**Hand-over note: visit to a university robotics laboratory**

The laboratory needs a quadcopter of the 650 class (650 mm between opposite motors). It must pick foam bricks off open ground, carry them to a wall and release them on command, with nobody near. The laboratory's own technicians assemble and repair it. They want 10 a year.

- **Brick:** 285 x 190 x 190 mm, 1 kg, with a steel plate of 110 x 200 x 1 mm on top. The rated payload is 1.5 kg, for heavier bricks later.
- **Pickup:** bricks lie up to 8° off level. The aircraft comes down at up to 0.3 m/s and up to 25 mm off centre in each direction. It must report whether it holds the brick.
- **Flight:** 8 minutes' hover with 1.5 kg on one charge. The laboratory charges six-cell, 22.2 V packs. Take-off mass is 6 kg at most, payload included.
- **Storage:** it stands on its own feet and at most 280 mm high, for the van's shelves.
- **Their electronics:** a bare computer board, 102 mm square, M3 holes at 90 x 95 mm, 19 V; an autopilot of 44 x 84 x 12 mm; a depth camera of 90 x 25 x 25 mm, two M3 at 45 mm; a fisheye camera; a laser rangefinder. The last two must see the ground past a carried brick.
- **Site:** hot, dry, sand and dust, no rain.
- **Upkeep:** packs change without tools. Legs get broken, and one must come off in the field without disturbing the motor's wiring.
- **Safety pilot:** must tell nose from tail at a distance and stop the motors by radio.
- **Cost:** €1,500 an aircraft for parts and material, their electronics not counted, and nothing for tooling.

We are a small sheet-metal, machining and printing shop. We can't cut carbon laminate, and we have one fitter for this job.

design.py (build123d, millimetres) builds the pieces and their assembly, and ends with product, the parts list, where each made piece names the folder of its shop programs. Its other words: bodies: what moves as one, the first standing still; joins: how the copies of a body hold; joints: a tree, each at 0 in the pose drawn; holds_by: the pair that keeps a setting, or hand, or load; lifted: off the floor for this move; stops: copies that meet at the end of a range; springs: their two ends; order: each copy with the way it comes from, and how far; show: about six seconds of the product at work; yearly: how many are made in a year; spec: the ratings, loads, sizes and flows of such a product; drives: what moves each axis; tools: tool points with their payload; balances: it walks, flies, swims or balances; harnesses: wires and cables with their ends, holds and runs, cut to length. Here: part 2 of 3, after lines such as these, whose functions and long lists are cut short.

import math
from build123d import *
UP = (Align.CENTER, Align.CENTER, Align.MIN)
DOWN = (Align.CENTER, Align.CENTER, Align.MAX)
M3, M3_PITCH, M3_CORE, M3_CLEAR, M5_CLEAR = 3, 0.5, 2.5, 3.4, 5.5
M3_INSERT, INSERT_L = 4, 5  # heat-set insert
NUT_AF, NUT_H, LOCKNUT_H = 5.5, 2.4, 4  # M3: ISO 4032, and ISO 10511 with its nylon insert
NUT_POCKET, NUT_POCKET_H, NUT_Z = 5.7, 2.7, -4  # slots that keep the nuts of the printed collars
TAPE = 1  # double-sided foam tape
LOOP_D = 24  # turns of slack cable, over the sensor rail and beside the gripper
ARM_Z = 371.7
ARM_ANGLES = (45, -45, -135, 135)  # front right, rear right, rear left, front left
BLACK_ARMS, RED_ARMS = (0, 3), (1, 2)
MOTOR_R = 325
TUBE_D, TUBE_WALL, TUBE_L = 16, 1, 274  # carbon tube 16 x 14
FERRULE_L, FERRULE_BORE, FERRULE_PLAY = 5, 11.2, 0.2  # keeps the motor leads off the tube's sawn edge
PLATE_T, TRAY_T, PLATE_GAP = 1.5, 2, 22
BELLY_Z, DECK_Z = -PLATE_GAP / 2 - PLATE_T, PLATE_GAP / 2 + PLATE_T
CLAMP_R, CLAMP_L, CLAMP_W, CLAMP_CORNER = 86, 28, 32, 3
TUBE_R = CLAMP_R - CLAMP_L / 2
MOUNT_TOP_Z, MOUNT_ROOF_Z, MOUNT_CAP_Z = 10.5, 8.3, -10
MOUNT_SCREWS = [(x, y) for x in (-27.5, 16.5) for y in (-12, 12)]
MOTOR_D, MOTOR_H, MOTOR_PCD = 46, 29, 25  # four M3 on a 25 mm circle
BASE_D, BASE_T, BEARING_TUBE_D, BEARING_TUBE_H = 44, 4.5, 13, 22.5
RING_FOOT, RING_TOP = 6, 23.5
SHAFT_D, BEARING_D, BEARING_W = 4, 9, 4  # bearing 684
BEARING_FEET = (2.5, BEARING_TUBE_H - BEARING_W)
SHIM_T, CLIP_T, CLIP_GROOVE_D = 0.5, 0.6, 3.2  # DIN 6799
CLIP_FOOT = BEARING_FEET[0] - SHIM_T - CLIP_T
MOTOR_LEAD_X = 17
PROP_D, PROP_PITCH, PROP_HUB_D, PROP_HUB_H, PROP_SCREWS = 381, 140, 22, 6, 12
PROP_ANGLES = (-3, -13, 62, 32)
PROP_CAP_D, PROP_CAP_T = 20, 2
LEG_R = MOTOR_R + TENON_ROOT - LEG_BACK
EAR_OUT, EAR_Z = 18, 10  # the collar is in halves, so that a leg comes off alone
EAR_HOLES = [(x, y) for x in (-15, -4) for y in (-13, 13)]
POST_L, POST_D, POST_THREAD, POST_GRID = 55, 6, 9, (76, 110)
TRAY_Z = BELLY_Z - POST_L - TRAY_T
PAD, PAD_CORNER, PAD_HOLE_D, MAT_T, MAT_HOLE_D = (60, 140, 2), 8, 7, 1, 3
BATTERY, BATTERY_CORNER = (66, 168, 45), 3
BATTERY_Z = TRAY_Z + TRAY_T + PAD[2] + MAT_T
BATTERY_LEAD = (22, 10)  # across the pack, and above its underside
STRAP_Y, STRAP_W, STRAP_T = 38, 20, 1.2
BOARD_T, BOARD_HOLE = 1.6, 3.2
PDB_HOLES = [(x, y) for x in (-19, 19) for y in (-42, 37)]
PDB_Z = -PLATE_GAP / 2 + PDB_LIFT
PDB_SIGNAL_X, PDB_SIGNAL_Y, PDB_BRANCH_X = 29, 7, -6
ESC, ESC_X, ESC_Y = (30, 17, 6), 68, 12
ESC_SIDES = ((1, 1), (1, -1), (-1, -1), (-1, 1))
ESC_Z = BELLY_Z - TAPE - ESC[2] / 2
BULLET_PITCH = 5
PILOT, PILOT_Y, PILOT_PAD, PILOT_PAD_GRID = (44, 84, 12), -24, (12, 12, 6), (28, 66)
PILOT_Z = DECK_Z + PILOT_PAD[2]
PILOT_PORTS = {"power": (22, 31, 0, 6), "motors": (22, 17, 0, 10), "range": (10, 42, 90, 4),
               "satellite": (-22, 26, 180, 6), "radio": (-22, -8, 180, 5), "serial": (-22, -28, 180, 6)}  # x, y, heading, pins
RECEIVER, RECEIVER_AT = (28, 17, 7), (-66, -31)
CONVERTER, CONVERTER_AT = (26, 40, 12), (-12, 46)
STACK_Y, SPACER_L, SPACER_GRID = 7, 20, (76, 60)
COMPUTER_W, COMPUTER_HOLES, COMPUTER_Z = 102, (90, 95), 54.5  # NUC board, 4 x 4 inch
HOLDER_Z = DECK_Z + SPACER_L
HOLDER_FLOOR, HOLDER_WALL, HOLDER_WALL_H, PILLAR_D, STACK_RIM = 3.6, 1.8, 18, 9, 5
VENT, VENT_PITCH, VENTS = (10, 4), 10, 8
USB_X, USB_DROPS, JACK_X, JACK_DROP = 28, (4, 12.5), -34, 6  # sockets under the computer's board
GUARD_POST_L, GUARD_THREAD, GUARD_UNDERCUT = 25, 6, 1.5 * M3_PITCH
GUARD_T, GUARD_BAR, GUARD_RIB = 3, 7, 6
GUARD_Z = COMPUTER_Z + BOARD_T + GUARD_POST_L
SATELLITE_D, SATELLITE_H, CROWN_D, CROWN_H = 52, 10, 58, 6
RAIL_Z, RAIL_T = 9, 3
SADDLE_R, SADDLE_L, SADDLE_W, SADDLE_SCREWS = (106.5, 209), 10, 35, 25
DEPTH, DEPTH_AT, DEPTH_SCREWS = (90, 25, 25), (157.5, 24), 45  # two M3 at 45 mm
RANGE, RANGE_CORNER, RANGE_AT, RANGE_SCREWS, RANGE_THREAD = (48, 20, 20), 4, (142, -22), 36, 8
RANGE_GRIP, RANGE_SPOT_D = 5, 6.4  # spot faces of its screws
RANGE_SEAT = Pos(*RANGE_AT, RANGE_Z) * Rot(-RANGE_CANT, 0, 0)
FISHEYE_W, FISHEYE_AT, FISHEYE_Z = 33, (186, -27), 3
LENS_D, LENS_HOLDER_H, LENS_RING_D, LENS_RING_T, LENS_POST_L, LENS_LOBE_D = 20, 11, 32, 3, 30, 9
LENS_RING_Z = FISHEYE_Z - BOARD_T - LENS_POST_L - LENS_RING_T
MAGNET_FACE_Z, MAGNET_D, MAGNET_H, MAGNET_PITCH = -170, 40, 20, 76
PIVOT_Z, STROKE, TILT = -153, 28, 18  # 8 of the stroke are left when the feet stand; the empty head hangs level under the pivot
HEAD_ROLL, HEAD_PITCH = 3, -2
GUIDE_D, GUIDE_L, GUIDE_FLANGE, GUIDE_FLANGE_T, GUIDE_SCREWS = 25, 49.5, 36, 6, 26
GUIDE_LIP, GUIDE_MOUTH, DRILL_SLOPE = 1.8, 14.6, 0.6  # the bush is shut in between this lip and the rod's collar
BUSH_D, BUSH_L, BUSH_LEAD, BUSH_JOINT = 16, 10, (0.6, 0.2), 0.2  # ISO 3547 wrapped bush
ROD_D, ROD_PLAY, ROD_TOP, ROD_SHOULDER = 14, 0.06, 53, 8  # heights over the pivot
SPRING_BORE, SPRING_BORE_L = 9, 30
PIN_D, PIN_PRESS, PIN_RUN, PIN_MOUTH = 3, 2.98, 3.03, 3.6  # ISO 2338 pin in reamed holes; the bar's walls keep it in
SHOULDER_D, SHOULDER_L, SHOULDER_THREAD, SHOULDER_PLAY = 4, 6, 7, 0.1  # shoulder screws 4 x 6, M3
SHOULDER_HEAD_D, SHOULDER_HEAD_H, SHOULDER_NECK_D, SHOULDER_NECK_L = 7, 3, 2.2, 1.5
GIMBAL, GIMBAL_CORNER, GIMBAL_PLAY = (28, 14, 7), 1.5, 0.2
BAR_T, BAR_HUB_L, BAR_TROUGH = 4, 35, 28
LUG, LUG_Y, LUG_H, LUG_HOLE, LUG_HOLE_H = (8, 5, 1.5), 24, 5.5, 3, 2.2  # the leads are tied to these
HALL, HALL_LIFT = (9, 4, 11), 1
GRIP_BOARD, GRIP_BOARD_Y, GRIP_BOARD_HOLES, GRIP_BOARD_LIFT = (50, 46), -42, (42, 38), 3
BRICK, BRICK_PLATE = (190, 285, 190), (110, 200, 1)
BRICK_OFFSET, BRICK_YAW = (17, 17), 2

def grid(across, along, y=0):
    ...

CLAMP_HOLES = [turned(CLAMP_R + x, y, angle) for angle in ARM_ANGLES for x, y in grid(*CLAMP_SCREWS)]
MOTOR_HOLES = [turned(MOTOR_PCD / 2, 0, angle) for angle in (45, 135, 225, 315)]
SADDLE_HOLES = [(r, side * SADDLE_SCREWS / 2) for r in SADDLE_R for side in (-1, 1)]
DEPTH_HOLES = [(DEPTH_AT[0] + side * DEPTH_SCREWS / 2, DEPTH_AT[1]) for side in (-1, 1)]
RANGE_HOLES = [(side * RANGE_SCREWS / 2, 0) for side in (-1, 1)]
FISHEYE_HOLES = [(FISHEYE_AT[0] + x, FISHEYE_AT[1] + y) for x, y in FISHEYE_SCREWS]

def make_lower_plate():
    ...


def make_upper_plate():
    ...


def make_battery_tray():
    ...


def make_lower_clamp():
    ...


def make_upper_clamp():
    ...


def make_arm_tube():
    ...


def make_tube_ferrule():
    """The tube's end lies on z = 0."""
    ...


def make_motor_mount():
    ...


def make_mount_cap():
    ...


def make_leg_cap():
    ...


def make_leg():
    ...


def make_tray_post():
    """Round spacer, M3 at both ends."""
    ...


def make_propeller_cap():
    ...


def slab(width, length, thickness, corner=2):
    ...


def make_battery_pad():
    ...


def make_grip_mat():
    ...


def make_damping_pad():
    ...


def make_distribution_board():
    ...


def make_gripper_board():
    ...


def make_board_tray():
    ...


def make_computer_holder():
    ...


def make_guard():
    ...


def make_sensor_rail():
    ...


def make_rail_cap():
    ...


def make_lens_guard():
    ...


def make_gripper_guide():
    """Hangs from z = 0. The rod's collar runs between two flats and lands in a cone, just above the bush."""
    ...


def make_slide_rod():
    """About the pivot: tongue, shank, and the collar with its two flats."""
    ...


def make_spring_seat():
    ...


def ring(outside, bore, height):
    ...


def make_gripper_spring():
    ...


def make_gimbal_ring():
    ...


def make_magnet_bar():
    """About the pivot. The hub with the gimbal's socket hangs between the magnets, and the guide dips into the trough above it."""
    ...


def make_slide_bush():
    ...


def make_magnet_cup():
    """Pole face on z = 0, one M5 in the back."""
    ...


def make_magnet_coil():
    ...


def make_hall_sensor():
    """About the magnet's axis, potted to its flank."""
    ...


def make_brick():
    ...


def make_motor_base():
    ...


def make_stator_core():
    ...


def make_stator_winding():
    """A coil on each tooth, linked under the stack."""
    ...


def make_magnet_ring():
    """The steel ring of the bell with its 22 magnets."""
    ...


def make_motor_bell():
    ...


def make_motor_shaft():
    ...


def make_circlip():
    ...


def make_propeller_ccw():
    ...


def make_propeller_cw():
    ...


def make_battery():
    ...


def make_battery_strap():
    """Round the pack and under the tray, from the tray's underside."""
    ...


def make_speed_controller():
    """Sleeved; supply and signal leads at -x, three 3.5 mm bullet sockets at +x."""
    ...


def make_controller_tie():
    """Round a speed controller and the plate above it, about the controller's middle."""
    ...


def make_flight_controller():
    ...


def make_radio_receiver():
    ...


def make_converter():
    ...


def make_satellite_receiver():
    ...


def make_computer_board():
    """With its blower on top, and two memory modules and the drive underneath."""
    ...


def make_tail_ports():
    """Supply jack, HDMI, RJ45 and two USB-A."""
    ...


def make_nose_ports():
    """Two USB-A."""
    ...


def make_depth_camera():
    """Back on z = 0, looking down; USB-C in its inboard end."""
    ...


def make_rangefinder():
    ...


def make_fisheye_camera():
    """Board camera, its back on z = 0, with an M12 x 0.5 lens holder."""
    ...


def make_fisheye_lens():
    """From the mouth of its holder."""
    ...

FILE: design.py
# ---------------------------------------------------------------- standard parts

def button_screw(length, d=M3):
    """ISO 7380."""
    head, height = 0.95 * d, 0.55 * d
    with BuildPart() as screw:
        with BuildSketch(Plane.XZ):
            with BuildLine():
                Polyline((0.42 * d, height), (0, height), (0, -length), (0.38 * d, -length), (d / 2, 0.12 * d - length), (d / 2, 0), (head, 0), (head, 0.08 * d))
                RadiusArc((0.42 * d, height), (head, 0.08 * d), d)
            make_face()
        revolve(axis=Axis.Z)
        with BuildSketch(Plane.XY.offset(height)):
            RegularPolygon((d + 1) / 4, 6, major_radius=False)
        extrude(amount=-0.35 * d, mode=Mode.SUBTRACT)
    return screw.part


def make_shoulder_screw():
    """The shoulder's end on z = 0."""
    with BuildPart() as screw:
        with Locations((0, 0, SHOULDER_L)):
            Cylinder(SHOULDER_HEAD_D / 2, SHOULDER_HEAD_H, align=UP)
        chamfer(screw.edges().group_by(Axis.Z)[-1], 0.3)
        Cylinder(SHOULDER_D / 2, SHOULDER_L, align=UP)
        Cylinder(SHOULDER_NECK_D / 2, SHOULDER_NECK_L, align=DOWN)
        with Locations((0, 0, -SHOULDER_NECK_L)):
            Cylinder(M3 / 2, SHOULDER_THREAD - SHOULDER_NECK_L, align=DOWN)
        chamfer(screw.edges().group_by(Axis.Z)[0], 0.3)
        with BuildSketch(Plane.XY.offset(SHOULDER_L + SHOULDER_HEAD_H)):
            RegularPolygon(1, 6, major_radius=False)
        extrude(amount=-SHOULDER_HEAD_H / 2, mode=Mode.SUBTRACT)
    return screw.part


def make_nut():
    with BuildPart() as nut:
        with BuildSketch():
            RegularPolygon(NUT_AF / 2, 6, major_radius=False)
        extrude(amount=NUT_H)
        Hole(M3 / 2)
    return nut.part


def make_locknut():
    with BuildPart() as nut:
        add(make_nut())
        with Locations((0, 0, NUT_H)):
            Cone(2.6, 2.2, LOCKNUT_H - NUT_H, align=UP)
        Hole(M3 / 2)
    return nut.part


def make_insert():
    with BuildPart() as insert:
        Cylinder(M3_INSERT / 2, INSERT_L, align=DOWN)
        Hole(M3 / 2)
    return insert.part


def make_guard_post():
    with BuildPart() as post:
        Cylinder(0.59 * NUT_AF, GUARD_POST_L, align=UP)
        chamfer(post.edges().filter_by(GeomType.CIRCLE), 0.08 * NUT_AF)
        with BuildSketch():
            RegularPolygon(NUT_AF / 2, 6, major_radius=False, rotation=30)
        extrude(amount=GUARD_POST_L, mode=Mode.INTERSECT)
        with Locations((0, 0, GUARD_POST_L)):
            Hole(M3 / 2, GUARD_THREAD)
        Cylinder(M3 / 2 - 0.65 * M3_PITCH, GUARD_UNDERCUT, align=DOWN)
        with Locations((0, 0, -GUARD_UNDERCUT)):
            Cylinder(M3 / 2, GUARD_THREAD - GUARD_UNDERCUT, align=DOWN)
        chamfer(post.edges().group_by(Axis.Z)[0], 0.6 * M3_PITCH)
    return post.part


def dowel(length):
    with BuildPart() as pin:
        Cylinder(PIN_D / 2, length, align=UP)
        chamfer(pin.edges().filter_by(GeomType.CIRCLE), 0.3)
    return pin.part


# ---------------------------------------------------------------- places

FLIP, ACROSS = Rot(180, 0, 0), Rot(0, 0, 90)
FRAME = Pos(0, 0, ARM_Z)
ARMS = [FRAME * Rot(0, 0, angle) for angle in ARM_ANGLES]
MOUNTS = [arm * Pos(MOTOR_R, 0, 0) for arm in ARMS]
MOTORS = [mount * Pos(0, 0, MOUNT_TOP_Z) for mount in MOUNTS]
ROTORS = [motor * Rot(0, 0, spun - angle) for motor, spun, angle in zip(MOTORS, PROP_ANGLES, ARM_ANGLES)]
LEGS = [arm * Pos(LEG_R, 0, 0) for arm in ARMS]
CONTROLLERS = [FRAME * Location((i * ESC_X, j * ESC_Y, ESC_Z), 90 - 90 * i) for i, j in ESC_SIDES]
RAIL = ARMS[0]
STACK = FRAME * Pos(0, STACK_Y, 0)
PIVOT = FRAME * Pos(0, 0, PIVOT_Z)
GIMBAL_PLACE = PIVOT * Rot(0, HEAD_ROLL, 0)
HEAD = GIMBAL_PLACE * Rot(HEAD_PITCH, 0, 0)
MAGNETS = [HEAD * Rot(0, 0, angle) * Pos(0, MAGNET_PITCH / 2, MAGNET_FACE_Z - PIVOT_Z) for angle in (0, 180)]
LOAD = HEAD * Location((*BRICK_OFFSET, MAGNET_FACE_Z - PIVOT_Z - BRICK_PLATE[2]), BRICK_YAW)
GRIP_BOARD_Z = TRAY_Z - GRIP_BOARD_LIFT


def spots(place, points, z, turn=Location()):
    return [place * Pos(x, y, z) * turn for x, y in points]


def copies(piece, places):
    return [place * piece for place in places]


def each(places, step):
    return [place * step for place in places]


def on_arms(places, arms):
    return [places[k] for k in arms]


if __name__ == "__main__":
    screw6, screw8, screw12, screw18, screw20 = (button_screw(length) for length in (6, 8, 12, 18, 20))
    nut, locknut, insert = make_nut(), make_locknut(), make_insert()
    mount, mount_cap, leg, leg_cap = make_motor_mount(), make_mount_cap(), make_leg(), make_leg_cap()
    base, bell = make_motor_base(), make_motor_bell()
    bearings = [Pos(0, 0, z) for z in BEARING_FEET]
    grip_holes = grid(*GRIP_BOARD_HOLES, GRIP_BOARD_Y)
    guide_holes = grid(GUIDE_SCREWS, GUIDE_SCREWS)
    prop_holes = [(0, -PROP_SCREWS / 2), (0, PROP_SCREWS / 2)]
    assembly = Compound(children=[
        FRAME * Pos(0, 0, BELLY_Z) * make_lower_plate(),  # Lower plate-1
        FRAME * Pos(0, 0, PLATE_GAP / 2) * make_upper_plate(),  # Upper plate-1
        *copies(make_lower_clamp(), each(ARMS, Pos(CLAMP_R, 0, 0) * FLIP)),  # Lower clamp
        *copies(make_upper_clamp(), each(ARMS, Pos(CLAMP_R, 0, 0))),  # Upper clamp
        *copies(screw18, spots(FRAME, CLAMP_HOLES, BELLY_Z, FLIP)),  # Clamp screw
        *copies(screw6, spots(FRAME, CLAMP_HOLES, DECK_Z)),  # Deck screw
        *copies(make_arm_tube(), each(ARMS, Pos(TUBE_R, 0, 0))),  # Arm tube
        *copies(make_tube_ferrule(), [arm * Pos(r, 0, 0) * Rot(0, angle, 0) for arm in ARMS for r, angle in ((TUBE_R, 90), (TUBE_R + TUBE_L, -90))]),  # Tube ferrule
        *copies(mount, on_arms(MOUNTS, BLACK_ARMS)),  # Black motor mount
        *copies(mount, on_arms(MOUNTS, RED_ARMS)),  # Red motor mount
        *copies(mount_cap, each(on_arms(MOUNTS, BLACK_ARMS), FLIP)),  # Black mount cap
        *copies(mount_cap, each(on_arms(MOUNTS, RED_ARMS), FLIP)),  # Red mount cap
        *[at * screw18 for place in MOUNTS for at in spots(place, MOUNT_SCREWS, MOUNT_CAP_Z, FLIP)],  # Mount screw
        *copies(leg, on_arms(LEGS, BLACK_ARMS)),  # Black leg
        *copies(leg, on_arms(LEGS, RED_ARMS)),  # Red leg
        *copies(leg_cap, on_arms(LEGS, BLACK_ARMS)),  # Black leg cap
        *copies(leg_cap, on_arms(LEGS, RED_ARMS)),  # Red leg cap
        *[at * screw18 for place in LEGS for at in spots(place, EAR_HOLES, EAR_Z)],  # Leg screw
        *[at * nut for place in LEGS for at in spots(place, EAR_HOLES, NUT_Z, FLIP * ACROSS)],  # Leg nut
        *copies(base, on_arms(MOTORS, BLACK_ARMS)),  # Black motor base
        *copies(base, on_arms(MOTORS, RED_ARMS)),  # Red motor base
        *copies(make_stator_core(), MOTORS),  # Stator core
        *copies(make_stator_winding(), MOTORS),  # Stator winding
        *copies(ring(BEARING_D, 5.7, BEARING_W), [motor * at for motor in MOTORS for at in bearings]),  # Bearing outer ring
        *copies(ring(5.6, SHAFT_D, BEARING_W), [rotor * at for rotor in ROTORS for at in bearings]),  # Bearing inner ring
        *copies(make_motor_shaft(), ROTORS),  # Motor shaft
        *copies(ring(5.6, SHAFT_D, SHIM_T), each(ROTORS, Pos(0, 0, CLIP_FOOT + CLIP_T))),  # Shaft washer
        *copies(make_circlip(), each(ROTORS, Pos(0, 0, CLIP_FOOT))),  # Circlip
        *copies(make_magnet_ring(), ROTORS),  # Magnet ring
        *copies(bell, on_arms(ROTORS, BLACK_ARMS)),  # Black motor bell
        *copies(bell, on_arms(ROTORS, RED_ARMS)),  # Red motor bell
        *[at * screw6 for place in MOUNTS for at in spots(place, MOTOR_HOLES, MOUNT_ROOF_Z, FLIP)],  # Motor screw
        *copies(make_propeller_ccw(), each(ROTORS[0::2], Pos(0, 0, MOTOR_H))),  # Propeller CCW
        *copies(make_propeller_cw(), each(ROTORS[1::2], Pos(0, 0, MOTOR_H))),  # Propeller CW
        *copies(make_propeller_cap(), each(ROTORS, Pos(0, 0, MOTOR_H + PROP_HUB_H))),  # Propeller cap
        *[at * screw12 for place in ROTORS for at in spots(place, prop_holes, MOTOR_H + PROP_HUB_H + PROP_CAP_T)],  # Propeller screw
        FRAME * Pos(0, 0, -PLATE_GAP / 2) * make_board_tray(),  # Board tray-1
        FRAME * Pos(0, 0, PDB_Z) * make_distribution_board(),  # Distribution board-1
        *copies(screw12, spots(FRAME, PDB_HOLES, BELLY_Z, FLIP)),  # Distribution screw
        *copies(locknut, spots(FRAME, PDB_HOLES, PDB_Z + BOARD_T)),  # Distribution nut
        *copies(slab(ESC[0] - 4, ESC[1] - 4, TAPE), each(CONTROLLERS, Pos(0, 0, ESC[2] / 2))),  # Controller tape
        *copies(make_speed_controller(), CONTROLLERS),  # Speed controller
        *copies(make_controller_tie(), CONTROLLERS),  # Controller tie
        *copies(make_damping_pad(), spots(FRAME, grid(*PILOT_PAD_GRID, PILOT_Y), DECK_Z)),  # Damping pad
        FRAME * Pos(0, PILOT_Y, PILOT_Z) * make_flight_controller(),  # Flight controller-1
        FRAME * Pos(*RECEIVER_AT, DECK_Z) * slab(RECEIVER[0] - 2, RECEIVER[1] - 2, TAPE),  # Receiver tape-1
        FRAME * Pos(*RECEIVER_AT, DECK_Z + TAPE) * make_radio_receiver(),  # Radio receiver-1
        FRAME * Pos(*CONVERTER_AT, DECK_Z) * slab(CONVERTER[0] - 2, CONVERTER[1] - 2, TAPE),  # Converter tape-1
        FRAME * Pos(*CONVERTER_AT, DECK_Z + TAPE) * make_converter(),  # Converter-1
        *copies(ring(POST_D, M3, SPACER_L), spots(STACK, grid(*SPACER_GRID), DECK_Z)),  # Holder spacer
        *copies(screw8, spots(STACK, grid(*SPACER_GRID), PLATE_GAP / 2, FLIP)),  # Spacer screw
        STACK * Pos(0, 0, HOLDER_Z) * make_computer_holder(),  # Computer holder-1
        *copies(screw8, spots(STACK, grid(*SPACER_GRID), HOLDER_Z + HOLDER_FLOOR)),  # Holder screw
        *copies(insert, spots(STACK, grid(*COMPUTER_HOLES), COMPUTER_Z)),  # Holder insert
        STACK * Pos(0, 0, COMPUTER_Z) * make_computer_board(),  # Computer-1
        STACK * Pos(0, COMPUTER_W / 2, COMPUTER_Z) * make_nose_ports(),  # Computer nose ports-1
        STACK * Location((0, -COMPUTER_W / 2, COMPUTER_Z), 180) * make_tail_ports(),  # Computer tail ports-1
        *copies(make_guard_post(), spots(STACK, grid(*COMPUTER_HOLES), COMPUTER_Z + BOARD_T)),  # Guard post
        STACK * Pos(0, 0, GUARD_Z) * make_guard(),  # Guard-1
        *copies(screw8, spots(STACK, grid(*COMPUTER_HOLES), GUARD_Z + GUARD_T)),  # Guard screw
        FRAME * Pos(0, 0, GUARD_Z + GUARD_T) * slab(32, 32, TAPE),  # Satellite tape-1
        FRAME * Pos(0, 0, GUARD_Z + GUARD_T + TAPE) * make_satellite_receiver(),  # Satellite receiver-1
        RAIL * make_sensor_rail(),  # Sensor rail-1
        *copies(make_rail_cap(), [RAIL * Pos(r, 0, 0) for r in SADDLE_R]),  # Rail cap
        *copies(screw20, spots(RAIL, SADDLE_HOLES, RAIL_Z + RAIL_T)),  # Rail screw
        *copies(nut, spots(RAIL, SADDLE_HOLES, NUT_Z, FLIP * ACROSS)),  # Rail nut
        RAIL * Pos(*DEPTH_AT, RAIL_Z) * make_depth_camera(),  # Depth camera-1
        RAIL * RANGE_SEAT * make_rangefinder(),  # Rangefinder-1
        *copies(screw6, spots(RAIL, DEPTH_HOLES, RAIL_Z + RAIL_T)),  # Depth camera screw
        *copies(screw12, spots(RAIL * RANGE_SEAT, RANGE_HOLES, RANGE_GRIP)),  # Rangefinder screw
        RAIL * Pos(*FISHEYE_AT, FISHEYE_Z) * make_fisheye_camera(),  # Fisheye camera-1
        RAIL * Pos(*FISHEYE_AT, FISHEYE_Z - BOARD_T - LENS_HOLDER_H) * make_fisheye_lens(),  # Fisheye lens-1
        RAIL * Pos(*FISHEYE_AT, LENS_RING_Z) * make_lens_guard(),  # Lens guard-1
        *copies(ring(POST_D, M3, LENS_POST_L), spots(RAIL, FISHEYE_HOLES, LENS_RING_Z + LENS_RING_T)),  # Lens post
        *copies(screw18, spots(RAIL, FISHEYE_HOLES, RAIL_Z + RAIL_T)),  # Camera screw
        *copies(screw8, spots(RAIL, FISHEYE_HOLES, LENS_RING_Z, FLIP)),  # Lens guard screw
        *copies(make_tray_post(), spots(FRAME, grid(*POST_GRID), BELLY_Z - POST_L)),  # Tray post
        *copies(screw8, spots(FRAME, grid(*POST_GRID), -PLATE_GAP / 2)),  # Post screw
        FRAME * Pos(0, 0, TRAY_Z) * make_battery_tray(),  # Battery tray-1
        *copies(screw8, spots(FRAME, grid(*POST_GRID), TRAY_Z, FLIP)),  # Tray screw
        FRAME * Pos(0, 0, TRAY_Z + TRAY_T) * make_battery_pad(),  # Battery pad-1
        FRAME * Pos(0, 0, BATTERY_Z - MAT_T) * make_grip_mat(),  # Grip mat-1
        FRAME * Pos(0, 0, BATTERY_Z) * make_battery(),  # Battery-1
        *copies(make_battery_strap(), spots(FRAME, [(0, -STRAP_Y), (0, STRAP_Y)], TRAY_Z)),  # Battery strap
        FRAME * Pos(0, GRIP_BOARD_Y, GRIP_BOARD_Z) * FLIP * make_gripper_board(),  # Gripper board-1
        *copies(ring(6, 3.2, GRIP_BOARD_LIFT), spots(FRAME, grip_holes, GRIP_BOARD_Z)),  # Board spacer
        *copies(screw12, spots(FRAME, grip_holes, TRAY_Z + TRAY_T)),  # Board screw
        *copies(locknut, spots(FRAME, grip_holes, GRIP_BOARD_Z - BOARD_T, FLIP)),  # Board nut
        FRAME * Pos(0, 0, TRAY_Z) * make_gripper_guide(),  # Gripper guide-1
        *copies(insert, spots(FRAME, guide_holes, TRAY_Z)),  # Guide insert
        *copies(screw8, spots(FRAME, guide_holes, TRAY_Z + TRAY_T)),  # Guide screw
        FRAME * Pos(0, 0, TRAY_Z - GUIDE_L + GUIDE_LIP - DRILL_SLOPE * BUSH_LEAD[1]) * make_slide_bush(),  # Slide bush-1
        FRAME * Pos(0, 0, TRAY_Z) * FLIP * make_spring_seat(),  # Spring seat-1
        PIVOT * Pos(0, 0, ROD_TOP - SPRING_BORE_L) * make_gripper_spring(),  # Gripper spring-1
        PIVOT * make_slide_rod(),  # Slide rod-1
        GIMBAL_PLACE * make_gimbal_ring(),  # Gimbal ring-1
        GIMBAL_PLACE * Pos(0, GIMBAL[1] / 2, 0) * Rot(90, 0, 0) * dowel(GIMBAL[1]),  # Roll pin-1
        *copies(make_shoulder_screw(), [GIMBAL_PLACE * Rot(0, angle, 0) * Pos(0, 0, GIMBAL[0] / 2) for angle in (90, -90)]),  # Pitch screw
        HEAD * make_magnet_bar(),  # Magnet bar-1
        *copies(make_magnet_cup(), MAGNETS),  # Electromagnet
        *copies(make_magnet_coil(), MAGNETS),  # Electromagnet coil
        *copies(button_screw(10, 5), each(MAGNETS, Pos(0, 0, MAGNET_H + BAR_T))),  # Magnet screw
        *copies(make_hall_sensor(), each(MAGNETS, Pos(0, 0, HALL_LIFT))),  # Hall sensor
        LOAD * slab(*BRICK_PLATE),  # Brick plate-1
        LOAD * make_brick(),  # Brick-1
    ])


# ---------------------------------------------------------------- product

ABOVE, BELOW = [0, 0, 1], [0, 0, -1]
MOTOR = "brushless outrunner motor 4114, 320 KV, 22.2 V, 20 A, shaft 4"
MAGNET = "electric holding magnet 40 x 20, 12 V 8 W, 250 N, M5"
COMPUTER = "mini computer board NUC 4 x 4 inch, four cores, 8 GB, with drive and fan, 19 V 45 W"
PAYLOAD = "foam brick 285 x 190 x 190, red, 1 kg with its steel plate"


def point(place, x=0, y=0, z=0):
    return [round(v, 3) for v in (place * Pos(x, y, z)).position]


def way(place, x=0, y=0, z=0):
    return [round(v, 5) for v in (place * Pos(x, y, z)).position - place.position]


def at(x, y, z):
    return point(FRAME, x, y, z)


def named(piece, count, group=0):
    """The copies of a piece that come in sets of count: those of one set."""
    return [f"{piece}-{group * count + k + 1}" for k in range(count)]


def coloured(piece, arm):
    return f"Red {piece}-{RED_ARMS.index(arm) + 1}" if arm in RED_ARMS else f"Black {piece}-{BLACK_ARMS.index(arm) + 1}"


def propeller(arm):
    return f"Propeller {('CCW', 'CW')[arm % 2]}-{arm // 2 + 1}"


def stator_parts(arm):
    return [coloured("motor base", arm), f"Stator core-{arm + 1}", f"Stator winding-{arm + 1}", *named("Bearing outer ring", 2, arm)]


def rotor_parts(arm):
    return [coloured("motor bell", arm), *[f"{piece}-{arm + 1}" for piece in ("Magnet ring", "Motor shaft", "Shaft washer", "Circlip")],
            *named("Bearing inner ring", 2, arm)]


def made(folder, material, finish):
    return {"folder": folder, "material": material, "finish": finish}


def bought(name, material, finish, grams, **more):
    return {"bought": name, "material": material, "finish": finish, "grams": grams, **more}


def tapped(holes, z0, z1, d=M3, pitch=M3_PITCH, male=False):
    return [{"male": male, "d": d, "pitch": pitch, "from": [x, y, z0], "to": [x, y, z1]} for x, y in holes]


def pair(pitch):
    return [(-pitch / 2, 0), (pitch / 2, 0)]


def put(names, side=ABOVE, travel=40):
    return {"put": [names] if isinstance(names, str) else names, "from": side, "travel": travel}


def group(name, first, *steps):
    return {"group": name, "steps": [{"put": [first]}, *steps]}


CENTRE = [(0, 0)]
# Screws go in with a medium threadlocker that is safe on plastics; the collars' nuts are plain, so that all the torque clamps.
# Torques: 0.6 N m on metal, 0.15 N m (250 N) on printed pieces, 3 N m on the magnets' M5.
# Only the boards' nuts have a nylon insert: they are run down until they seat, and get a quarter of a turn more.
SCREW_LENGTHS = {"Clamp": 18, "Deck": 6, "Mount": 18, "Leg": 18, "Motor": 6, "Propeller": 12, "Distribution": 12, "Spacer": 8, "Holder": 8,
                 "Guard": 8, "Rail": 20, "Depth camera": 6, "Rangefinder": 12, "Camera": 18, "Lens guard": 8, "Post": 8, "Tray": 8, "Board": 12, "Guide": 8}
BELL_THREADS = tapped([(0, -PROP_SCREWS / 2), (0, PROP_SCREWS / 2)], MOTOR_H, RING_TOP)
PIECES = {
    "Lower plate": made("lower_plate", "aluminium 6061-T6", "black anodised"),
    "Upper plate": made("upper_plate", "aluminium 6061-T6", "black anodised"),
    "Battery tray": made("battery_tray", "aluminium 6061-T6", "black anodised"),
    "Lower clamp": made("lower_clamp", "aluminium 6061-T6", "black anodised"),
    "Upper clamp": made("upper_clamp", "aluminium 6061-T6", "black anodised"),
    "Black motor mount": made("motor_mount", "aluminium 6061-T6", "black anodised"),
    "Red motor mount": made("motor_mount", "aluminium 6061-T6", "red anodised"),
    "Black mount cap": made("mount_cap", "aluminium 6061-T6", "black anodised"),
    "Red mount cap": made("mount_cap", "aluminium 6061-T6", "red anodised"),
    "Black leg": made("leg", "PETG", "black plastic"),
    "Red leg": made("leg", "PETG", "#ee2412 plastic"),
    "Black leg cap": made("leg_cap", "PETG", "black plastic"),
    "Red leg cap": made("leg_cap", "PETG", "#ee2412 plastic"),
    "Tube ferrule": made("tube_ferrule", "PETG", "black plastic"),
    "Propeller cap": made("propeller_cap", "aluminium 6061-T6", "black anodised"),
    "Battery pad": made("battery_pad", "foam", "black foam"),
    "Grip mat": made("grip_mat", "rubber", "black rubber"),
    "Damping pad": made("damping_pad", "foam", "dark grey foam"),
    "Board tray": made("board_tray", "PETG", "black plastic"),
    "Computer holder": made("computer_holder", "PETG", "black plastic"),
    "Guard": made("guard", "PETG", "black plastic"),
    "Sensor rail": made("sensor_rail", "PETG", "black plastic"),
    "Rail cap": made("rail_cap", "PETG", "black plastic"),
    "Lens guard": made("lens_guard", "PETG", "black plastic"),
    "Gripper guide": made("gripper_guide", "PETG", "black plastic"),
    "Magnet bar": made("magnet_bar", "aluminium 6061-T6", "black anodised"),
    "Slide rod": made("slide_rod", "aluminium 6061-T6", "black anodised"),
    "Gimbal ring": made("gimbal_ring", "aluminium 6061-T6", "aluminium"),
    "Spring seat": made("spring_seat", "acetal (POM)", "white plastic"),
    "Gripper spring": made("gripper_spring", "stainless steel 304", "stainless steel"),
    "Distribution board": made("distribution_board", "FR4", "green plastic"),
    "Gripper board": made("gripper_board", "FR4", "black plastic"),
    "Black motor base": bought(MOTOR, "aluminium", "black anodised", 17, threads=tapped(MOTOR_HOLES, 0, BASE_T)),
    "Red motor base": bought(MOTOR, "aluminium", "red anodised", 17, threads=tapped(MOTOR_HOLES, 0, BASE_T)),
    "Stator core": bought(MOTOR, "electrical steel", "#56683a paint", 50),
    "Stator winding": bought(MOTOR, "copper", "copper", 26),
    "Bearing outer ring": bought(MOTOR, "bearing steel", "steel", 0.7),
    "Bearing inner ring": bought(MOTOR, "bearing steel", "steel", 0.3),
    "Motor shaft": bought(MOTOR, "hardened steel", "steel", 3.5),
    "Shaft washer": bought(MOTOR, "brass", "brass", 0.05),
    "Circlip": bought(MOTOR, "spring steel", "blackened steel", 0.1),
    "Magnet ring": bought(MOTOR, "steel with neodymium magnets", "black paint", 36, inside="chrome"),
    "Black motor bell": bought(MOTOR, "aluminium", "black anodised", 12, threads=BELL_THREADS),
    "Red motor bell": bought(MOTOR, "aluminium", "red anodised", 12, threads=BELL_THREADS),
    "Propeller CCW": bought("carbon propeller 15 x 5.5, anticlockwise", "carbon fibre", "#262628 plastic", 21),
    "Propeller CW": bought("carbon propeller 15 x 5.5, clockwise", "carbon fibre", "#262628 plastic", 21),
    "Arm tube": bought(f"roll-wrapped carbon fibre tube {TUBE_D} x {TUBE_D - 2 * TUBE_WALL}, {TUBE_L} long", "carbon fibre", "#1b1b1d plastic", 20),
    "Speed controller": bought("brushless speed controller 51 A, 6S, with current limit and stall cut-out, sleeved, with leads", "FR4", "#14301f plastic", 12),
    "Controller tie": bought("cable tie 2.5 x 100, nylon, 80 N", "pa66", "black plastic", 0.3, flexible=True),
    "Battery": bought("lithium polymer pack 6S, 22.2 V, 8 Ah, 15 C, with XT90 lead and balance socket", "pouch cells", "#7d6e55 plastic", 1100),
    "Battery strap": bought("hook-and-loop battery strap 20 x 300", "fabric", "black fabric", 6, flexible=True),
    "Converter": bought("potted DC converter, 18 to 36 V in, 19 V 4 A out, with leads", "aluminium", "black anodised", 28),
    "Flight controller": bought("flight controller Pixhawk 4 class with gyroscopes, accelerometers and barometer, 5 V 2 W", "ABS", "#b9b5a8 plastic", 33),
    "Radio receiver": bought("radio control receiver 2.4 GHz, SBUS, 5 V 0.3 W", "ABS", "#1c2c40 plastic", 6),
    "Satellite receiver": bought("satellite receiver with compass, 5 V 0.3 W, with lead", "ABS", "black plastic", 32),
    "Computer": bought(COMPUTER, "FR4", "#1f2622 plastic", 250),
    "Computer nose ports": bought(COMPUTER, "steel", "blackened steel", 8),
    "Computer tail ports": bought(COMPUTER, "steel", "blackened steel", 22),
    "Depth camera": bought("stereo depth camera D435 class, USB-C, 5 V 2 W", "aluminium", "dark grey anodised", 72, threads=tapped(pair(DEPTH_SCREWS), 0, -4)),
    "Rangefinder": bought("laser rangefinder 40 m, I2C, 5 V 0.7 W", "ABS", "black plastic", 22, threads=tapped(RANGE_HOLES, 0, -RANGE_THREAD)),
    "Fisheye camera": bought("global-shutter board camera 752 x 480, USB, 5 V 1 W", "FR4", "black plastic", 10,
                             threads=tapped(CENTRE, -BOARD_T - LENS_HOLDER_H, -BOARD_T - 2, 12)),
    "Fisheye lens": bought("fisheye lens M12 x 0.5, 185 degrees", "aluminium and glass", "chrome", 10, threads=tapped(CENTRE, 0, 6, 12, male=True)),
    "Electromagnet": bought(MAGNET, "steel", "nickel", 105, threads=tapped(CENTRE, MAGNET_H, MAGNET_H - 10, 5, 0.8)),
    "Electromagnet coil": bought(MAGNET, "copper in epoxy", "black plastic", 25),
    "Hall sensor": bought("linear Hall sensor, potted, 5 V, with leads", "epoxy", "black plastic", 1),
    "Slide bush": bought("wrapped composite bush 14 x 16 x 10", "mild steel strip with sintered bronze and PTFE lining", "tin-plated steel", 3.5),
    "Tray post": bought(f"aluminium round spacer M3 x {POST_L}, tapped at both ends, outside 6", "aluminium", "black anodised", 3.8,
                        threads=tapped(CENTRE, 0, POST_THREAD) + tapped(CENTRE, POST_L, POST_L - POST_THREAD)),
    "Holder spacer": bought("aluminium round spacer M3 x 20, threaded, outside 6", "aluminium", "black anodised", 1.21, threads=tapped(CENTRE, 0, SPACER_L)),
    "Lens post": bought("aluminium round spacer M3 x 30, threaded, outside 6", "aluminium", "black anodised", 1.82, threads=tapped(CENTRE, 0, LENS_POST_L)),
    "Guard post": bought("male-female hexagon standoff M3 x 25 + 6, 5.5 across flats, brass", "brass", "nickel", 5.57,
                         threads=tapped(CENTRE, -GUARD_UNDERCUT, -GUARD_THREAD, male=True) + tapped(CENTRE, GUARD_POST_L, GUARD_POST_L - GUARD_THREAD)),
    "Board spacer": bought("round spacer M3 x 3, bore 3.2, outside 6, nylon", "PA6", "black plastic", 0.07),
    **{f"{use} tape": bought("double-sided foam tape 1 mm, cut to size", "foam", "dark grey foam", 0.3) for use in ("Controller", "Receiver", "Converter", "Satellite")},
    **{f"{use} screw": {"bought": f"ISO7380 M3x{length}", "finish": "black zinc steel"} for use, length in SCREW_LENGTHS.items()},
    "Magnet screw": {"bought": "ISO7380 M5x10", "finish": "black zinc steel"},
    **{f"{use} nut": {"bought": "ISO4032 M3"} for use in ("Leg", "Rail")},
    **{f"{use} nut": {"bought": "ISO10511 M3"} for use in ("Distribution", "Board")},
    "Holder insert": {"bought": "INSERT M3x5"},
    "Guide insert": {"bought": "INSERT M3x5"},
    "Roll pin": {"bought": "ISO2338 3x14"},
    "Pitch screw": bought("shoulder screw 4 x 6, M3, 12.9", "alloy steel 12.9", "blackened steel", 1.7,
                          threads=tapped(CENTRE, -SHOULDER_NECK_L, -SHOULDER_THREAD, male=True)),
    "Brick": bought(PAYLOAD, "expanded PS", "#d2140a paint", 827, prop=True),
    "Brick plate": bought(PAYLOAD, "galvanised steel DX51D", "zinc steel", 173, prop=True),
}


def arm_joins(arm):
    n, tube = arm + 1, f"Arm tube-{arm + 1}"
    clamps = [f"Lower clamp-{n}", f"Upper clamp-{n}", *[coloured(piece, arm) for piece in ("motor mount", "mount cap", "leg", "leg cap")]]
    return [*[[clamp, tube, "clamp"] for clamp in clamps], *[[ferrule, tube, "glue"] for ferrule in named("Tube ferrule", 2, arm)],
            [f"Controller tape-{n}", "Lower plate-1", "glue"], [f"Speed controller-{n}", f"Controller tape-{n}", "glue"],
            [f"Controller tie-{n}", f"Speed controller-{n}", "tie"]]


JOINS = [
    *[join for arm in range(4) for join in arm_joins(arm)],
    *[[clamp, "Arm tube-1", "clamp"] for clamp in ("Sensor rail-1", *named("Rail cap", 2))],
    *[[pad, other, "glue"] for pad in named("Damping pad", 4) for other in ("Upper plate-1", "Flight controller-1")],
    ["Receiver tape-1", "Upper plate-1", "glue"], ["Radio receiver-1", "Receiver tape-1", "glue"],
    ["Converter tape-1", "Upper plate-1", "glue"], ["Converter-1", "Converter tape-1", "glue"],
    ["Satellite tape-1", "Guard-1", "glue"], ["Satellite receiver-1", "Satellite tape-1", "glue"],
    # The knurled inserts are melted in with a hot tip, not pressed cold
    *[[insert, "Computer holder-1", "press"] for insert in named("Holder insert", 4)],
    *[[insert, "Gripper guide-1", "press"] for insert in named("Guide insert", 4)],
    *[[f"Computer {end} ports-1", "Computer-1", "solder"] for end in ("nose", "tail")],
    ["Slide bush-1", "Gripper guide-1", "press"],  # sold oversize, drawn at the size of its seat
    ["Battery pad-1", "Battery tray-1", "glue"], ["Grip mat-1", "Battery pad-1", "glue"],
    *[[strap, other, "tie"] for strap in named("Battery strap", 2) for other in ("Battery-1", "Battery tray-1")],
    ["Roll pin-1", "Gimbal ring-1", "press"],
    *[[f"Hall sensor-{n}", f"Electromagnet-{n}", "glue"] for n in (1, 2)],
    # The plate saturates: both magnets hold about 70 N on 1 mm of steel, 45 N on 0.8 and 25 N on 0.6.
    *[["Brick plate-1", magnet, "magnet"] for magnet in named("Electromagnet", 2)],
]


def slot_nuts(nuts, arm):
    return [put(nuts[k::2], way(ARMS[arm], y=side)) for k, side in enumerate((-1, 1))]


def arm_groups(arm):
    """Motor on its mount, nuts in the leg, then the mount against the tube's outer ferrule, and the leg on the mount's tenon."""
    n = arm + 1
    return [group(f"drive {n}", coloured("motor mount", arm), put(stator_parts(arm) + rotor_parts(arm)), put(named("Motor screw", 4, arm), BELOW)),
            group(f"leg {n}", coloured("leg", arm), *slot_nuts(named("Leg nut", 4, arm), arm)),
            group(f"arm {n}", f"Arm tube-{n}", put(f"Tube ferrule-{2 * n}", way(ARMS[arm], 1)),
                  put(f"@drive {n}"), put(coloured("mount cap", arm), BELOW), put(named("Mount screw", 4, arm), BELOW),
                  put(f"@leg {n}", BELOW), put(coloured("leg cap", arm)), put(named("Leg screw", 4, arm)))]


def root_steps(arm):
    """The clamp stands on the plate with its screws a turn loose; the arm slides in, takes its inner ferrule and is drawn back against it."""
    n = arm + 1
    return [put(f"Lower clamp-{n}"), put(f"Upper clamp-{n}"), put(named("Clamp screw", 4, arm), BELOW), put(f"@arm {n}", way(ARMS[arm], 1)),
            {"put": [f"Tube ferrule-{2 * n - 1}"], "path": [way(ARMS[arm], -2 * FERRULE_L), [0, 0, 40]]}]

ORDER = [
    {"put": ["Lower plate-1"]},
    put(named("Tray post", 4), BELOW), put(named("Post screw", 4)),
    put("Board tray-1"), put("Distribution board-1"), put(named("Distribution screw", 4), BELOW), put(named("Distribution nut", 4)),
    put(named("Controller tape", 4), BELOW), put(named("Speed controller", 4), BELOW), {"put": named("Controller tie", 4), "in_place": "tied"},
    *[step for arm in range(4) for step in (*arm_groups(arm), *root_steps(arm))],
    group("deck", "Upper plate-1", put(named("Holder spacer", 4)), put(named("Spacer screw", 4), BELOW)),
    put("@deck"), put(named("Deck screw", 16)),
    put([*named("Damping pad", 4), "Receiver tape-1", "Converter tape-1"]), put(["Flight controller-1", "Radio receiver-1", "Converter-1"]),
    group("sensors", "Sensor rail-1", put("Rangefinder-1", way(RAIL * RANGE_SEAT, z=-1)), put(named("Rangefinder screw", 2), way(RAIL * RANGE_SEAT, z=1)),
          put(["Depth camera-1", "Fisheye camera-1"], BELOW), put(named("Depth camera screw", 2)), put("Fisheye lens-1", BELOW), put(named("Lens post", 2), BELOW),
          put(named("Camera screw", 2)), put("Lens guard-1", BELOW), put(named("Lens guard screw", 2), BELOW)),
    *[group(f"rail cap {k + 1}", f"Rail cap-{k + 1}", *slot_nuts(named("Rail nut", 2, k), 0)) for k in (0, 1)],
    put("@sensors", travel=70), *[step for k in (0, 1) for step in (put(f"@rail cap {k + 1}", BELOW), put(named("Rail screw", 2, k)))],
    group("holder", "Computer holder-1", put(named("Holder insert", 4))), put("@holder"), put(named("Holder screw", 4)),
    put(["Computer-1", "Computer nose ports-1", "Computer tail ports-1"]), put(named("Guard post", 4)),
    put("Guard-1"), put(named("Guard screw", 4)), put("Satellite tape-1"), put("Satellite receiver-1"),
    group("head", "Magnet bar-1", *[put([f"Electromagnet-{n}", f"Electromagnet coil-{n}"], way(HEAD, z=-1)) for n in (1, 2)],
          put(named("Magnet screw", 2), way(HEAD, z=1)), *[put(f"Hall sensor-{k + 1}", way(magnet, y=1)) for k, magnet in enumerate(MAGNETS)]),
    group("gripper", "Gripper guide-1", put(named("Guide insert", 4)), put("Slide bush-1", travel=60), put("Slide rod-1", travel=100),
          put("Gimbal ring-1", BELOW), put("Roll pin-1", [0, 1, 0]), put("@head", way(HEAD, z=-1)),
          put("Pitch screw-1", way(HEAD, 1)), put("Pitch screw-2", way(HEAD, -1)), put("Gripper spring-1", travel=70), put("Spring seat-1"),
          put("Battery tray-1"), put(named("Guide screw", 4)), put(named("Board screw", 4)), put(named("Board spacer", 4), BELOW, 15),
          {"put": ["Gripper board-1"], "path": [[0, 0, -15], [0, -80, 0]]}, put(named("Board nut", 4), BELOW, 15), put("Battery pad-1"), put("Grip mat-1")),
    put("@gripper", BELOW), put(named("Tray screw", 4), BELOW),
    put("Battery-1", [0, -1, 0], 200), {"put": named("Battery strap", 2), "in_place": "threaded"},
    put([propeller(arm) for arm in range(4)]), put(named("Propeller cap", 4)), put(named("Propeller screw", 8)),
    put(["Brick-1", "Brick plate-1"], BELOW),
]

# Rails
#     the plug bears 45 A and its silicone leads 51 A without end, and both bear full throttle for its few seconds
#     the pack has no cut-out of its own: the flight controller reads the voltage and lands at 21 V
#   19 V, 2.4 A: converter, behind F1 (5 A) on J8, to the computer's jack
#   5 V, 2 A: U1 of the distribution board, behind F3 (1 A), on J6, to the flight controller and its receivers and rangefinder
#   22.2 V for the magnets, pulses of 1.4 A, and up to 2.8 A for 0.5 s at pickup: F2 (3 A), J9 and gripper board J1 (5 A plugs); that board makes its own 5 V
#     each coil has a time-lag fuse there (0.63 A): it carries 0.5 A rms, and opens on the 1.3 A of a switch that stays on
# Drives and inputs
#   each motor: its speed controller (51 A) on J2 to J5, by its phase leads; throttle from the flight controller through J7
#     no fuse, which would drop the aircraft: the controller is set to limit at 16 A, which motor and silicone leads bear, and cuts a stalled motor
#   each magnet and Hall sensor: gripper board J3 and J4, by the head leads; commands from the computer's USB on J2
#   both cameras: the computer's USB; satellite receiver, radio receiver, rangefinder and computer link: the flight controller
#   stop: the safety pilot's switch, through the radio receiver, cuts all four throttles
NOSE, TAIL, RIGHT, LEFT = [0, 1, 0], [0, -1, 0], [1, 0, 0], [-1, 0, 0]


def end(on, by, place, out, row, **more):
    return {"on": on, "by": by, "at": place, "out": out, "row": row, **more}


def pilot_port(name, **more):
    x, y, heading, pins = PILOT_PORTS[name]
    port = FRAME * Location((x, PILOT_Y + y, PILOT_Z + PILOT[2] / 2), heading)
    return end("Flight controller-1", f"JST GH {pins}", point(port), way(port, 1), way(port, y=1), keyed=f"marked {name}", **more)


def usb_port(side, x, drop):
    ports = "Computer nose ports-1" if side > 0 else "Computer tail ports-1"
    return end(ports, "USB-A", point(STACK, x, side * COMPUTER_W / 2, COMPUTER_Z - drop), [0, side, 0], RIGHT)


def distribution(ref, **more):
    return {"board": "Distribution board-1", "ref": ref, **more}


def tie(copy, place, along):
    return {"tie": copy, "at": place, "along": along}


def lead(name, after, a, b, via, holds=None, wires=(), cable=None, **run):
    """A harness of one run from end a to end b. A wire is (net, pin at a, pin at b, size and colour, amps)."""
    return {"name": name, "after": after, "ends": {"a": a, "b": b}, "holds": holds or {}, "runs": [{"via": ["a", *via, "b"], **run}],
            "wires": [[net, f"a.{first}", f"b.{second}", size, amps] for net, first, second, size, amps in wires],
            "cables": [{"from": "a", "to": "b", **cable}] if cable else []}


def motor_leads(arm):
    n, controller, (i, j) = arm + 1, CONTROLLERS[arm], ESC_SIDES[arm]
    unit, mount = f"Speed controller-{n}", MOUNTS[arm]
    return [
        lead(f"Controller {n} supply", unit, distribution(f"J{n + 1}", out=BELOW),
             end(unit, "lead", point(controller, -ESC[0] / 2), way(controller, -1), [0, -j, 0], pitch=3.4), [21.5],
             wires=[("VBAT", 1, 1, "AWG16 silicone red", 10), (f"PWM{n}", 2, 2, "AWG28 silicone white", 0.01),
                    ("GND", 3, 3, "AWG28 silicone black", 0.01), ("GND", 4, 4, "AWG16 silicone black", 10)]),
        lead(f"Motor {n} phases", f"Tube ferrule-{2 * n - 1}",
             end(coloured("motor base", arm), "lead", point(MOTORS[arm], MOTOR_LEAD_X, 0, 2.8), way(mount, 1), way(mount, y=1), pitch=2.5),
             end(unit, "bullet", point(controller, ESC[0] / 2), way(controller, 1), NOSE, pitch=BULLET_PITCH, amps=40, fitted_in_place=True),
             [385, point(mount, 26, 0, 11.5), point(mount, 30, 0, 5), point(mount, 26, 0, -2), point(mount, 15, 0, -3), point(ARMS[arm], 200, 0, -2),
              point(ARMS[arm], TUBE_R), at(i * 40, j * 37, 1), at(i * 42, j * 27, 0), at(i * 55, j * 25, -4), "rim",
              60, at(i * 96, j * 25, -5), at(i * 107, j * 22, -9), at(i * 106, j * 14, -15)],
             {"rim": tie("Lower plate-1", at(i * 76, j * 26, -8), [i, 0, 0])},
             [(f"M{n}{phase}", k, k, "AWG18 silicone black", 10) for k, phase in enumerate("UVW", 1)])]


def head_leads(k, via, *fixed_runs, **holds):
    n, magnet, side = k + 1, MAGNETS[k], (1, -1)[k]
    outlet, bridge_y, over = magnet * Rot(0, 0, -70 * side), LUG_Y - MAGNET_PITCH / 2, MAGNET_H + BAR_T
    return {"name": f"Head lead {n}", "after": "Board nut-1",
            "ends": {"board": {"board": "Gripper board-1", "ref": f"J{n + 2}", "keyed": "by the lead's length"},
                     "coil": end(f"Electromagnet-{n}", "lead", point(outlet, 0, MAGNET_D / 2, MAGNET_H - 5), way(outlet, y=1), way(outlet, 1), pitch=1.5),
                     "hall": end(f"Hall sensor-{n}", "lead", point(magnet, 0, MAGNET_D / 2 + 1.8, HALL_LIFT + HALL[2]), way(magnet, z=1), way(magnet, 1), pitch=1.2)},
            "holds": {**holds, "bridge": tie("Magnet bar-1", point(magnet, 0, bridge_y, over + LUG_H + 2), way(HEAD, 1)),
                      "fork": {"at": point(magnet, 15 * side, -4, over + 1.5), "along": way(magnet, y=1)}},
            "runs": [*[{"via": run, "cover": "braid", "dressed": True} for run in fixed_runs], {"via": [*via, "bridge", 23, "fork"], "cover": "braid"},
                     ["fork", 32, point(magnet, 21 * side, 7, MAGNET_H + 4), point(magnet, 26 * side, 9, MAGNET_H - 2), "coil"],
                     ["fork", 39, point(magnet, 4 * side, 19, MAGNET_H + 4), "hall"]],
            "wires": [[f"FEED{n}", "board.1", "coil.1", "AWG24 silicone black", 1.4], [f"COIL{n}", "board.2", "coil.2", "AWG24 silicone black", 1.4],
                      ["+5V", "board.3", "hall.1", "AWG28 silicone red", 0.01], [f"HALL{n}", "board.4", "hall.2", "AWG28 silicone brown", 0.01],
                      ["GND", "board.5", "hall.3", "AWG28 silicone black", 0.01]]}


def signals(*wires):
    return [(net, first, second, f"AWG28 silicone {colour}", 0.15) for net, first, second, colour in wires]


def on_rail(r, across, z):
    return point(RAIL, r, across, z)


def slack_loop(middle, heading, pitch, start=0):
    """Slack bent by hand into an upright turn, which ends under its middle."""
    place = Location(tuple(middle), heading)
    return [point(place * Pos(0, pitch * (angle / 360 - 1)) * Rot(0, angle, 0), z=-LOOP_D / 2) for angle in range(start, 361, 30)]


def converter_leads(x, y, out, row):
    return end("Converter-1", "lead", at(CONVERTER_AT[0] + x, CONVERTER_AT[1] + y, DECK_Z + TAPE + 5), out, row, pitch=2.5)


def post_tie(side, z):
    return tie(f"Tray post-{2 + side}", at(side * (POST_GRID[0] / 2 + 5), -POST_GRID[1] / 2, z), BELOW)


INBOARD = way(RAIL, -1)
USB_CORES = [["+5V", "1", "1", "red", 0.2], ["D-", "2", "2", "white", 0.02], ["D+", "3", "3", "green", 0.02], ["GND", "4", "4", "black", 0.2]]
HARNESSES = [
    *[harness for arm in range(4) for harness in motor_leads(arm)],
    lead("Battery lead", "Battery strap-1",
         end("Battery-1", "lead", at(BATTERY_LEAD[0], -BATTERY[1] / 2 - 2, BATTERY_Z + BATTERY_LEAD[1]), TAIL, BELOW, pitch=5.6), distribution("J1"),
         [100, at(18, -104, -47), at(4, -122, -32), at(-3, -124, -14)],
         wires=[("VBAT", 1, 2, "AWG10 silicone red", 35), ("GND", 2, 1, "AWG10 silicone black", 35)]),
    # These two are plugged into the board while the frame is open, and the deck's window comes down over them.
    # They can't be swapped: the supply has six ways at both ends, the throttle lead five at the board and ten at the Pixhawk 4's PWM output.
    lead("Flight controller supply", "Distribution nut-1", distribution("J6"), pilot_port("power", after="Flight controller-1"),
         [45, at(36, PDB_SIGNAL_Y, 12), at(38, PDB_SIGNAL_Y, 22)],
         wires=[("+5V", 1, 1, "AWG26 silicone red", 0.4), ("+5V", 2, 2, "AWG26 silicone red", 0.4), ("VSENSE", 4, 4, "AWG26 silicone white", 0.01),
                ("GND", 5, 5, "AWG26 silicone black", 0.4), ("GND", 6, 6, "AWG26 silicone black", 0.4)]),
    lead("Throttle lead", "Distribution nut-1", distribution("J7"), pilot_port("motors", after="Flight controller-1"),
         [45, at(36, -PDB_SIGNAL_Y, 12), at(38, -PDB_SIGNAL_Y, 22)],
         wires=signals(*[(f"PWM{n}", n, n + 1, "white") for n in (1, 2, 3, 4)], ("GND", 5, 10, "black"))),
    # Three ways at the receiver, five at the Pixhawk 4's DSM/SBUS input.
    lead("Radio lead", "Flight controller-1",
         end("Radio receiver-1", "JST GH 3", at(RECEIVER_AT[0] + RECEIVER[0] / 2, RECEIVER_AT[1], DECK_Z + TAPE + RECEIVER[2] / 2), RIGHT, NOSE),
         pilot_port("radio"), [30, at(-37, -37, 22)], wires=signals(("+5V", 1, 1, "red"), ("SBUS", 2, 2, "white"), ("GND", 3, 5, "black"))),
    lead("Aerial", "Flight controller-1",
         end("Radio receiver-1", "lead", at(RECEIVER_AT[0] - RECEIVER[0] / 2, RECEIVER_AT[1] - 5, DECK_Z + TAPE + RECEIVER[2] / 2), LEFT, NOSE),
         {"by": "open", "at": at(-78, -28, -84), "out": BELOW},
         [41, at(-92, -36, 16), at(-94, -36, 5), at(-86, -36, -4), "rim",
          152, at(-85, -36, -55), at(-86, -38, -110), at(-83, -35, -119), at(-76, -28, -119), at(-73, -25, -110)],
         {"rim": {"by": "tape", "on": "Lower plate-1", "at": at(-85, -36, BELLY_Z + PLATE_T / 2), "along": BELOW}}, cable={"kind": "coax", "d": 1.4}, dressed=True),
    lead("Converter input", "Converter-1", distribution("J8"), converter_leads(6, CONVERTER[1] / 2, NOSE, RIGHT),
         [55, at(-6, 76, 0), at(-6, 83, 9), at(-6, 76, 18)],
         wires=[("GND", 1, 1, "AWG20 silicone black", 2.5), ("VPC", 2, 2, "AWG20 silicone red", 2.5)]),
    lead("Computer supply", "Guard post-1", converter_leads(CONVERTER[0] / 2, 10, RIGHT, NOSE),
         end("Computer tail ports-1", "barrel", point(STACK, -JACK_X, -COMPUTER_W / 2, COMPUTER_Z - JACK_DROP), TAIL, RIGHT),
         [92, at(28, 55, 20), at(52, 48, 27), at(54, 30, 36), "wall", 150, at(56, -10, 26), at(57, -36, 21), at(55, -65, 32), at(44, -83, 45)],
         {"wall": tie("Computer holder-1", at(52.5, STACK_Y + VENT_PITCH / 2, 37), TAIL)},
         [("+19V", 1, 1, "AWG18 silicone red", 2.4), ("GND", 2, 2, "AWG18 silicone black", 2.4)]),
    lead("Computer link", "Guard post-1", usb_port(-1, -USB_X, USB_DROPS[0]), pilot_port("serial"),
         [110, at(-34, -84, 49), at(-52, -88, 41), at(-61, -70, 31), at(-48, -54, 25)], cable={"kind": "USB cable with serial converter", "d": 3, "amps": 0.1}),
    lead("Satellite lead", "Satellite receiver-1",
         end("Satellite receiver-1", "lead", at(-SATELLITE_D / 2, 0, GUARD_Z + GUARD_T + TAPE + 2.5), LEFT, NOSE, pitch=1), pilot_port("satellite"),
         [78, at(-46, 0, 92), at(-56, 0, 78), "wall", 42, at(-44, 2, 26)], {"wall": tie("Computer holder-1", at(-52, STACK_Y - VENT_PITCH, 44), BELOW)},
         signals(("+5V", 1, 1, "red"), ("RX>TX", 2, 2, "white"), ("TX>RX", 3, 3, "green"), ("SCL", 4, 4, "yellow"), ("SDA", 5, 5, "blue"), ("GND", 6, 6, "black")),
         cover="braid"),
    lead("Rangefinder lead", "Rail screw-1",
         end("Rangefinder-1", "JST GH 4", point(RAIL * RANGE_SEAT, -RANGE[0] / 2, 0, -RANGE[2] / 2), INBOARD, way(RAIL * RANGE_SEAT, y=1)), pilot_port("range"),
         [65, at(90, 50, 6), at(88, 39, 17), at(76, 33, 17), "deck", 65, at(38, 29, 19), at(16, 30, 24)], {"deck": tie("Upper plate-1", at(64, 33, DECK_Z + 2), LEFT)},
         signals(("+5V", 1, 1, "red"), ("SCL", 2, 2, "yellow"), ("SDA", 3, 3, "blue"), ("GND", 4, 4, "black")), cover="braid"),
    lead("Depth camera cable", "Guard post-1",
         end("Depth camera-1", "USB-C", on_rail(DEPTH_AT[0] - DEPTH[0] / 2, DEPTH_AT[1], RAIL_Z - DEPTH[2] / 2), INBOARD, ABOVE), usb_port(1, -USB_X, USB_DROPS[0]),
         [150, at(30, 75, -3), at(10, 90, 0), at(-8, 112, 18), at(-24, 108, 42)], cable={"kind": "USB cable", "d": 3.6, "amps": 0.7}),
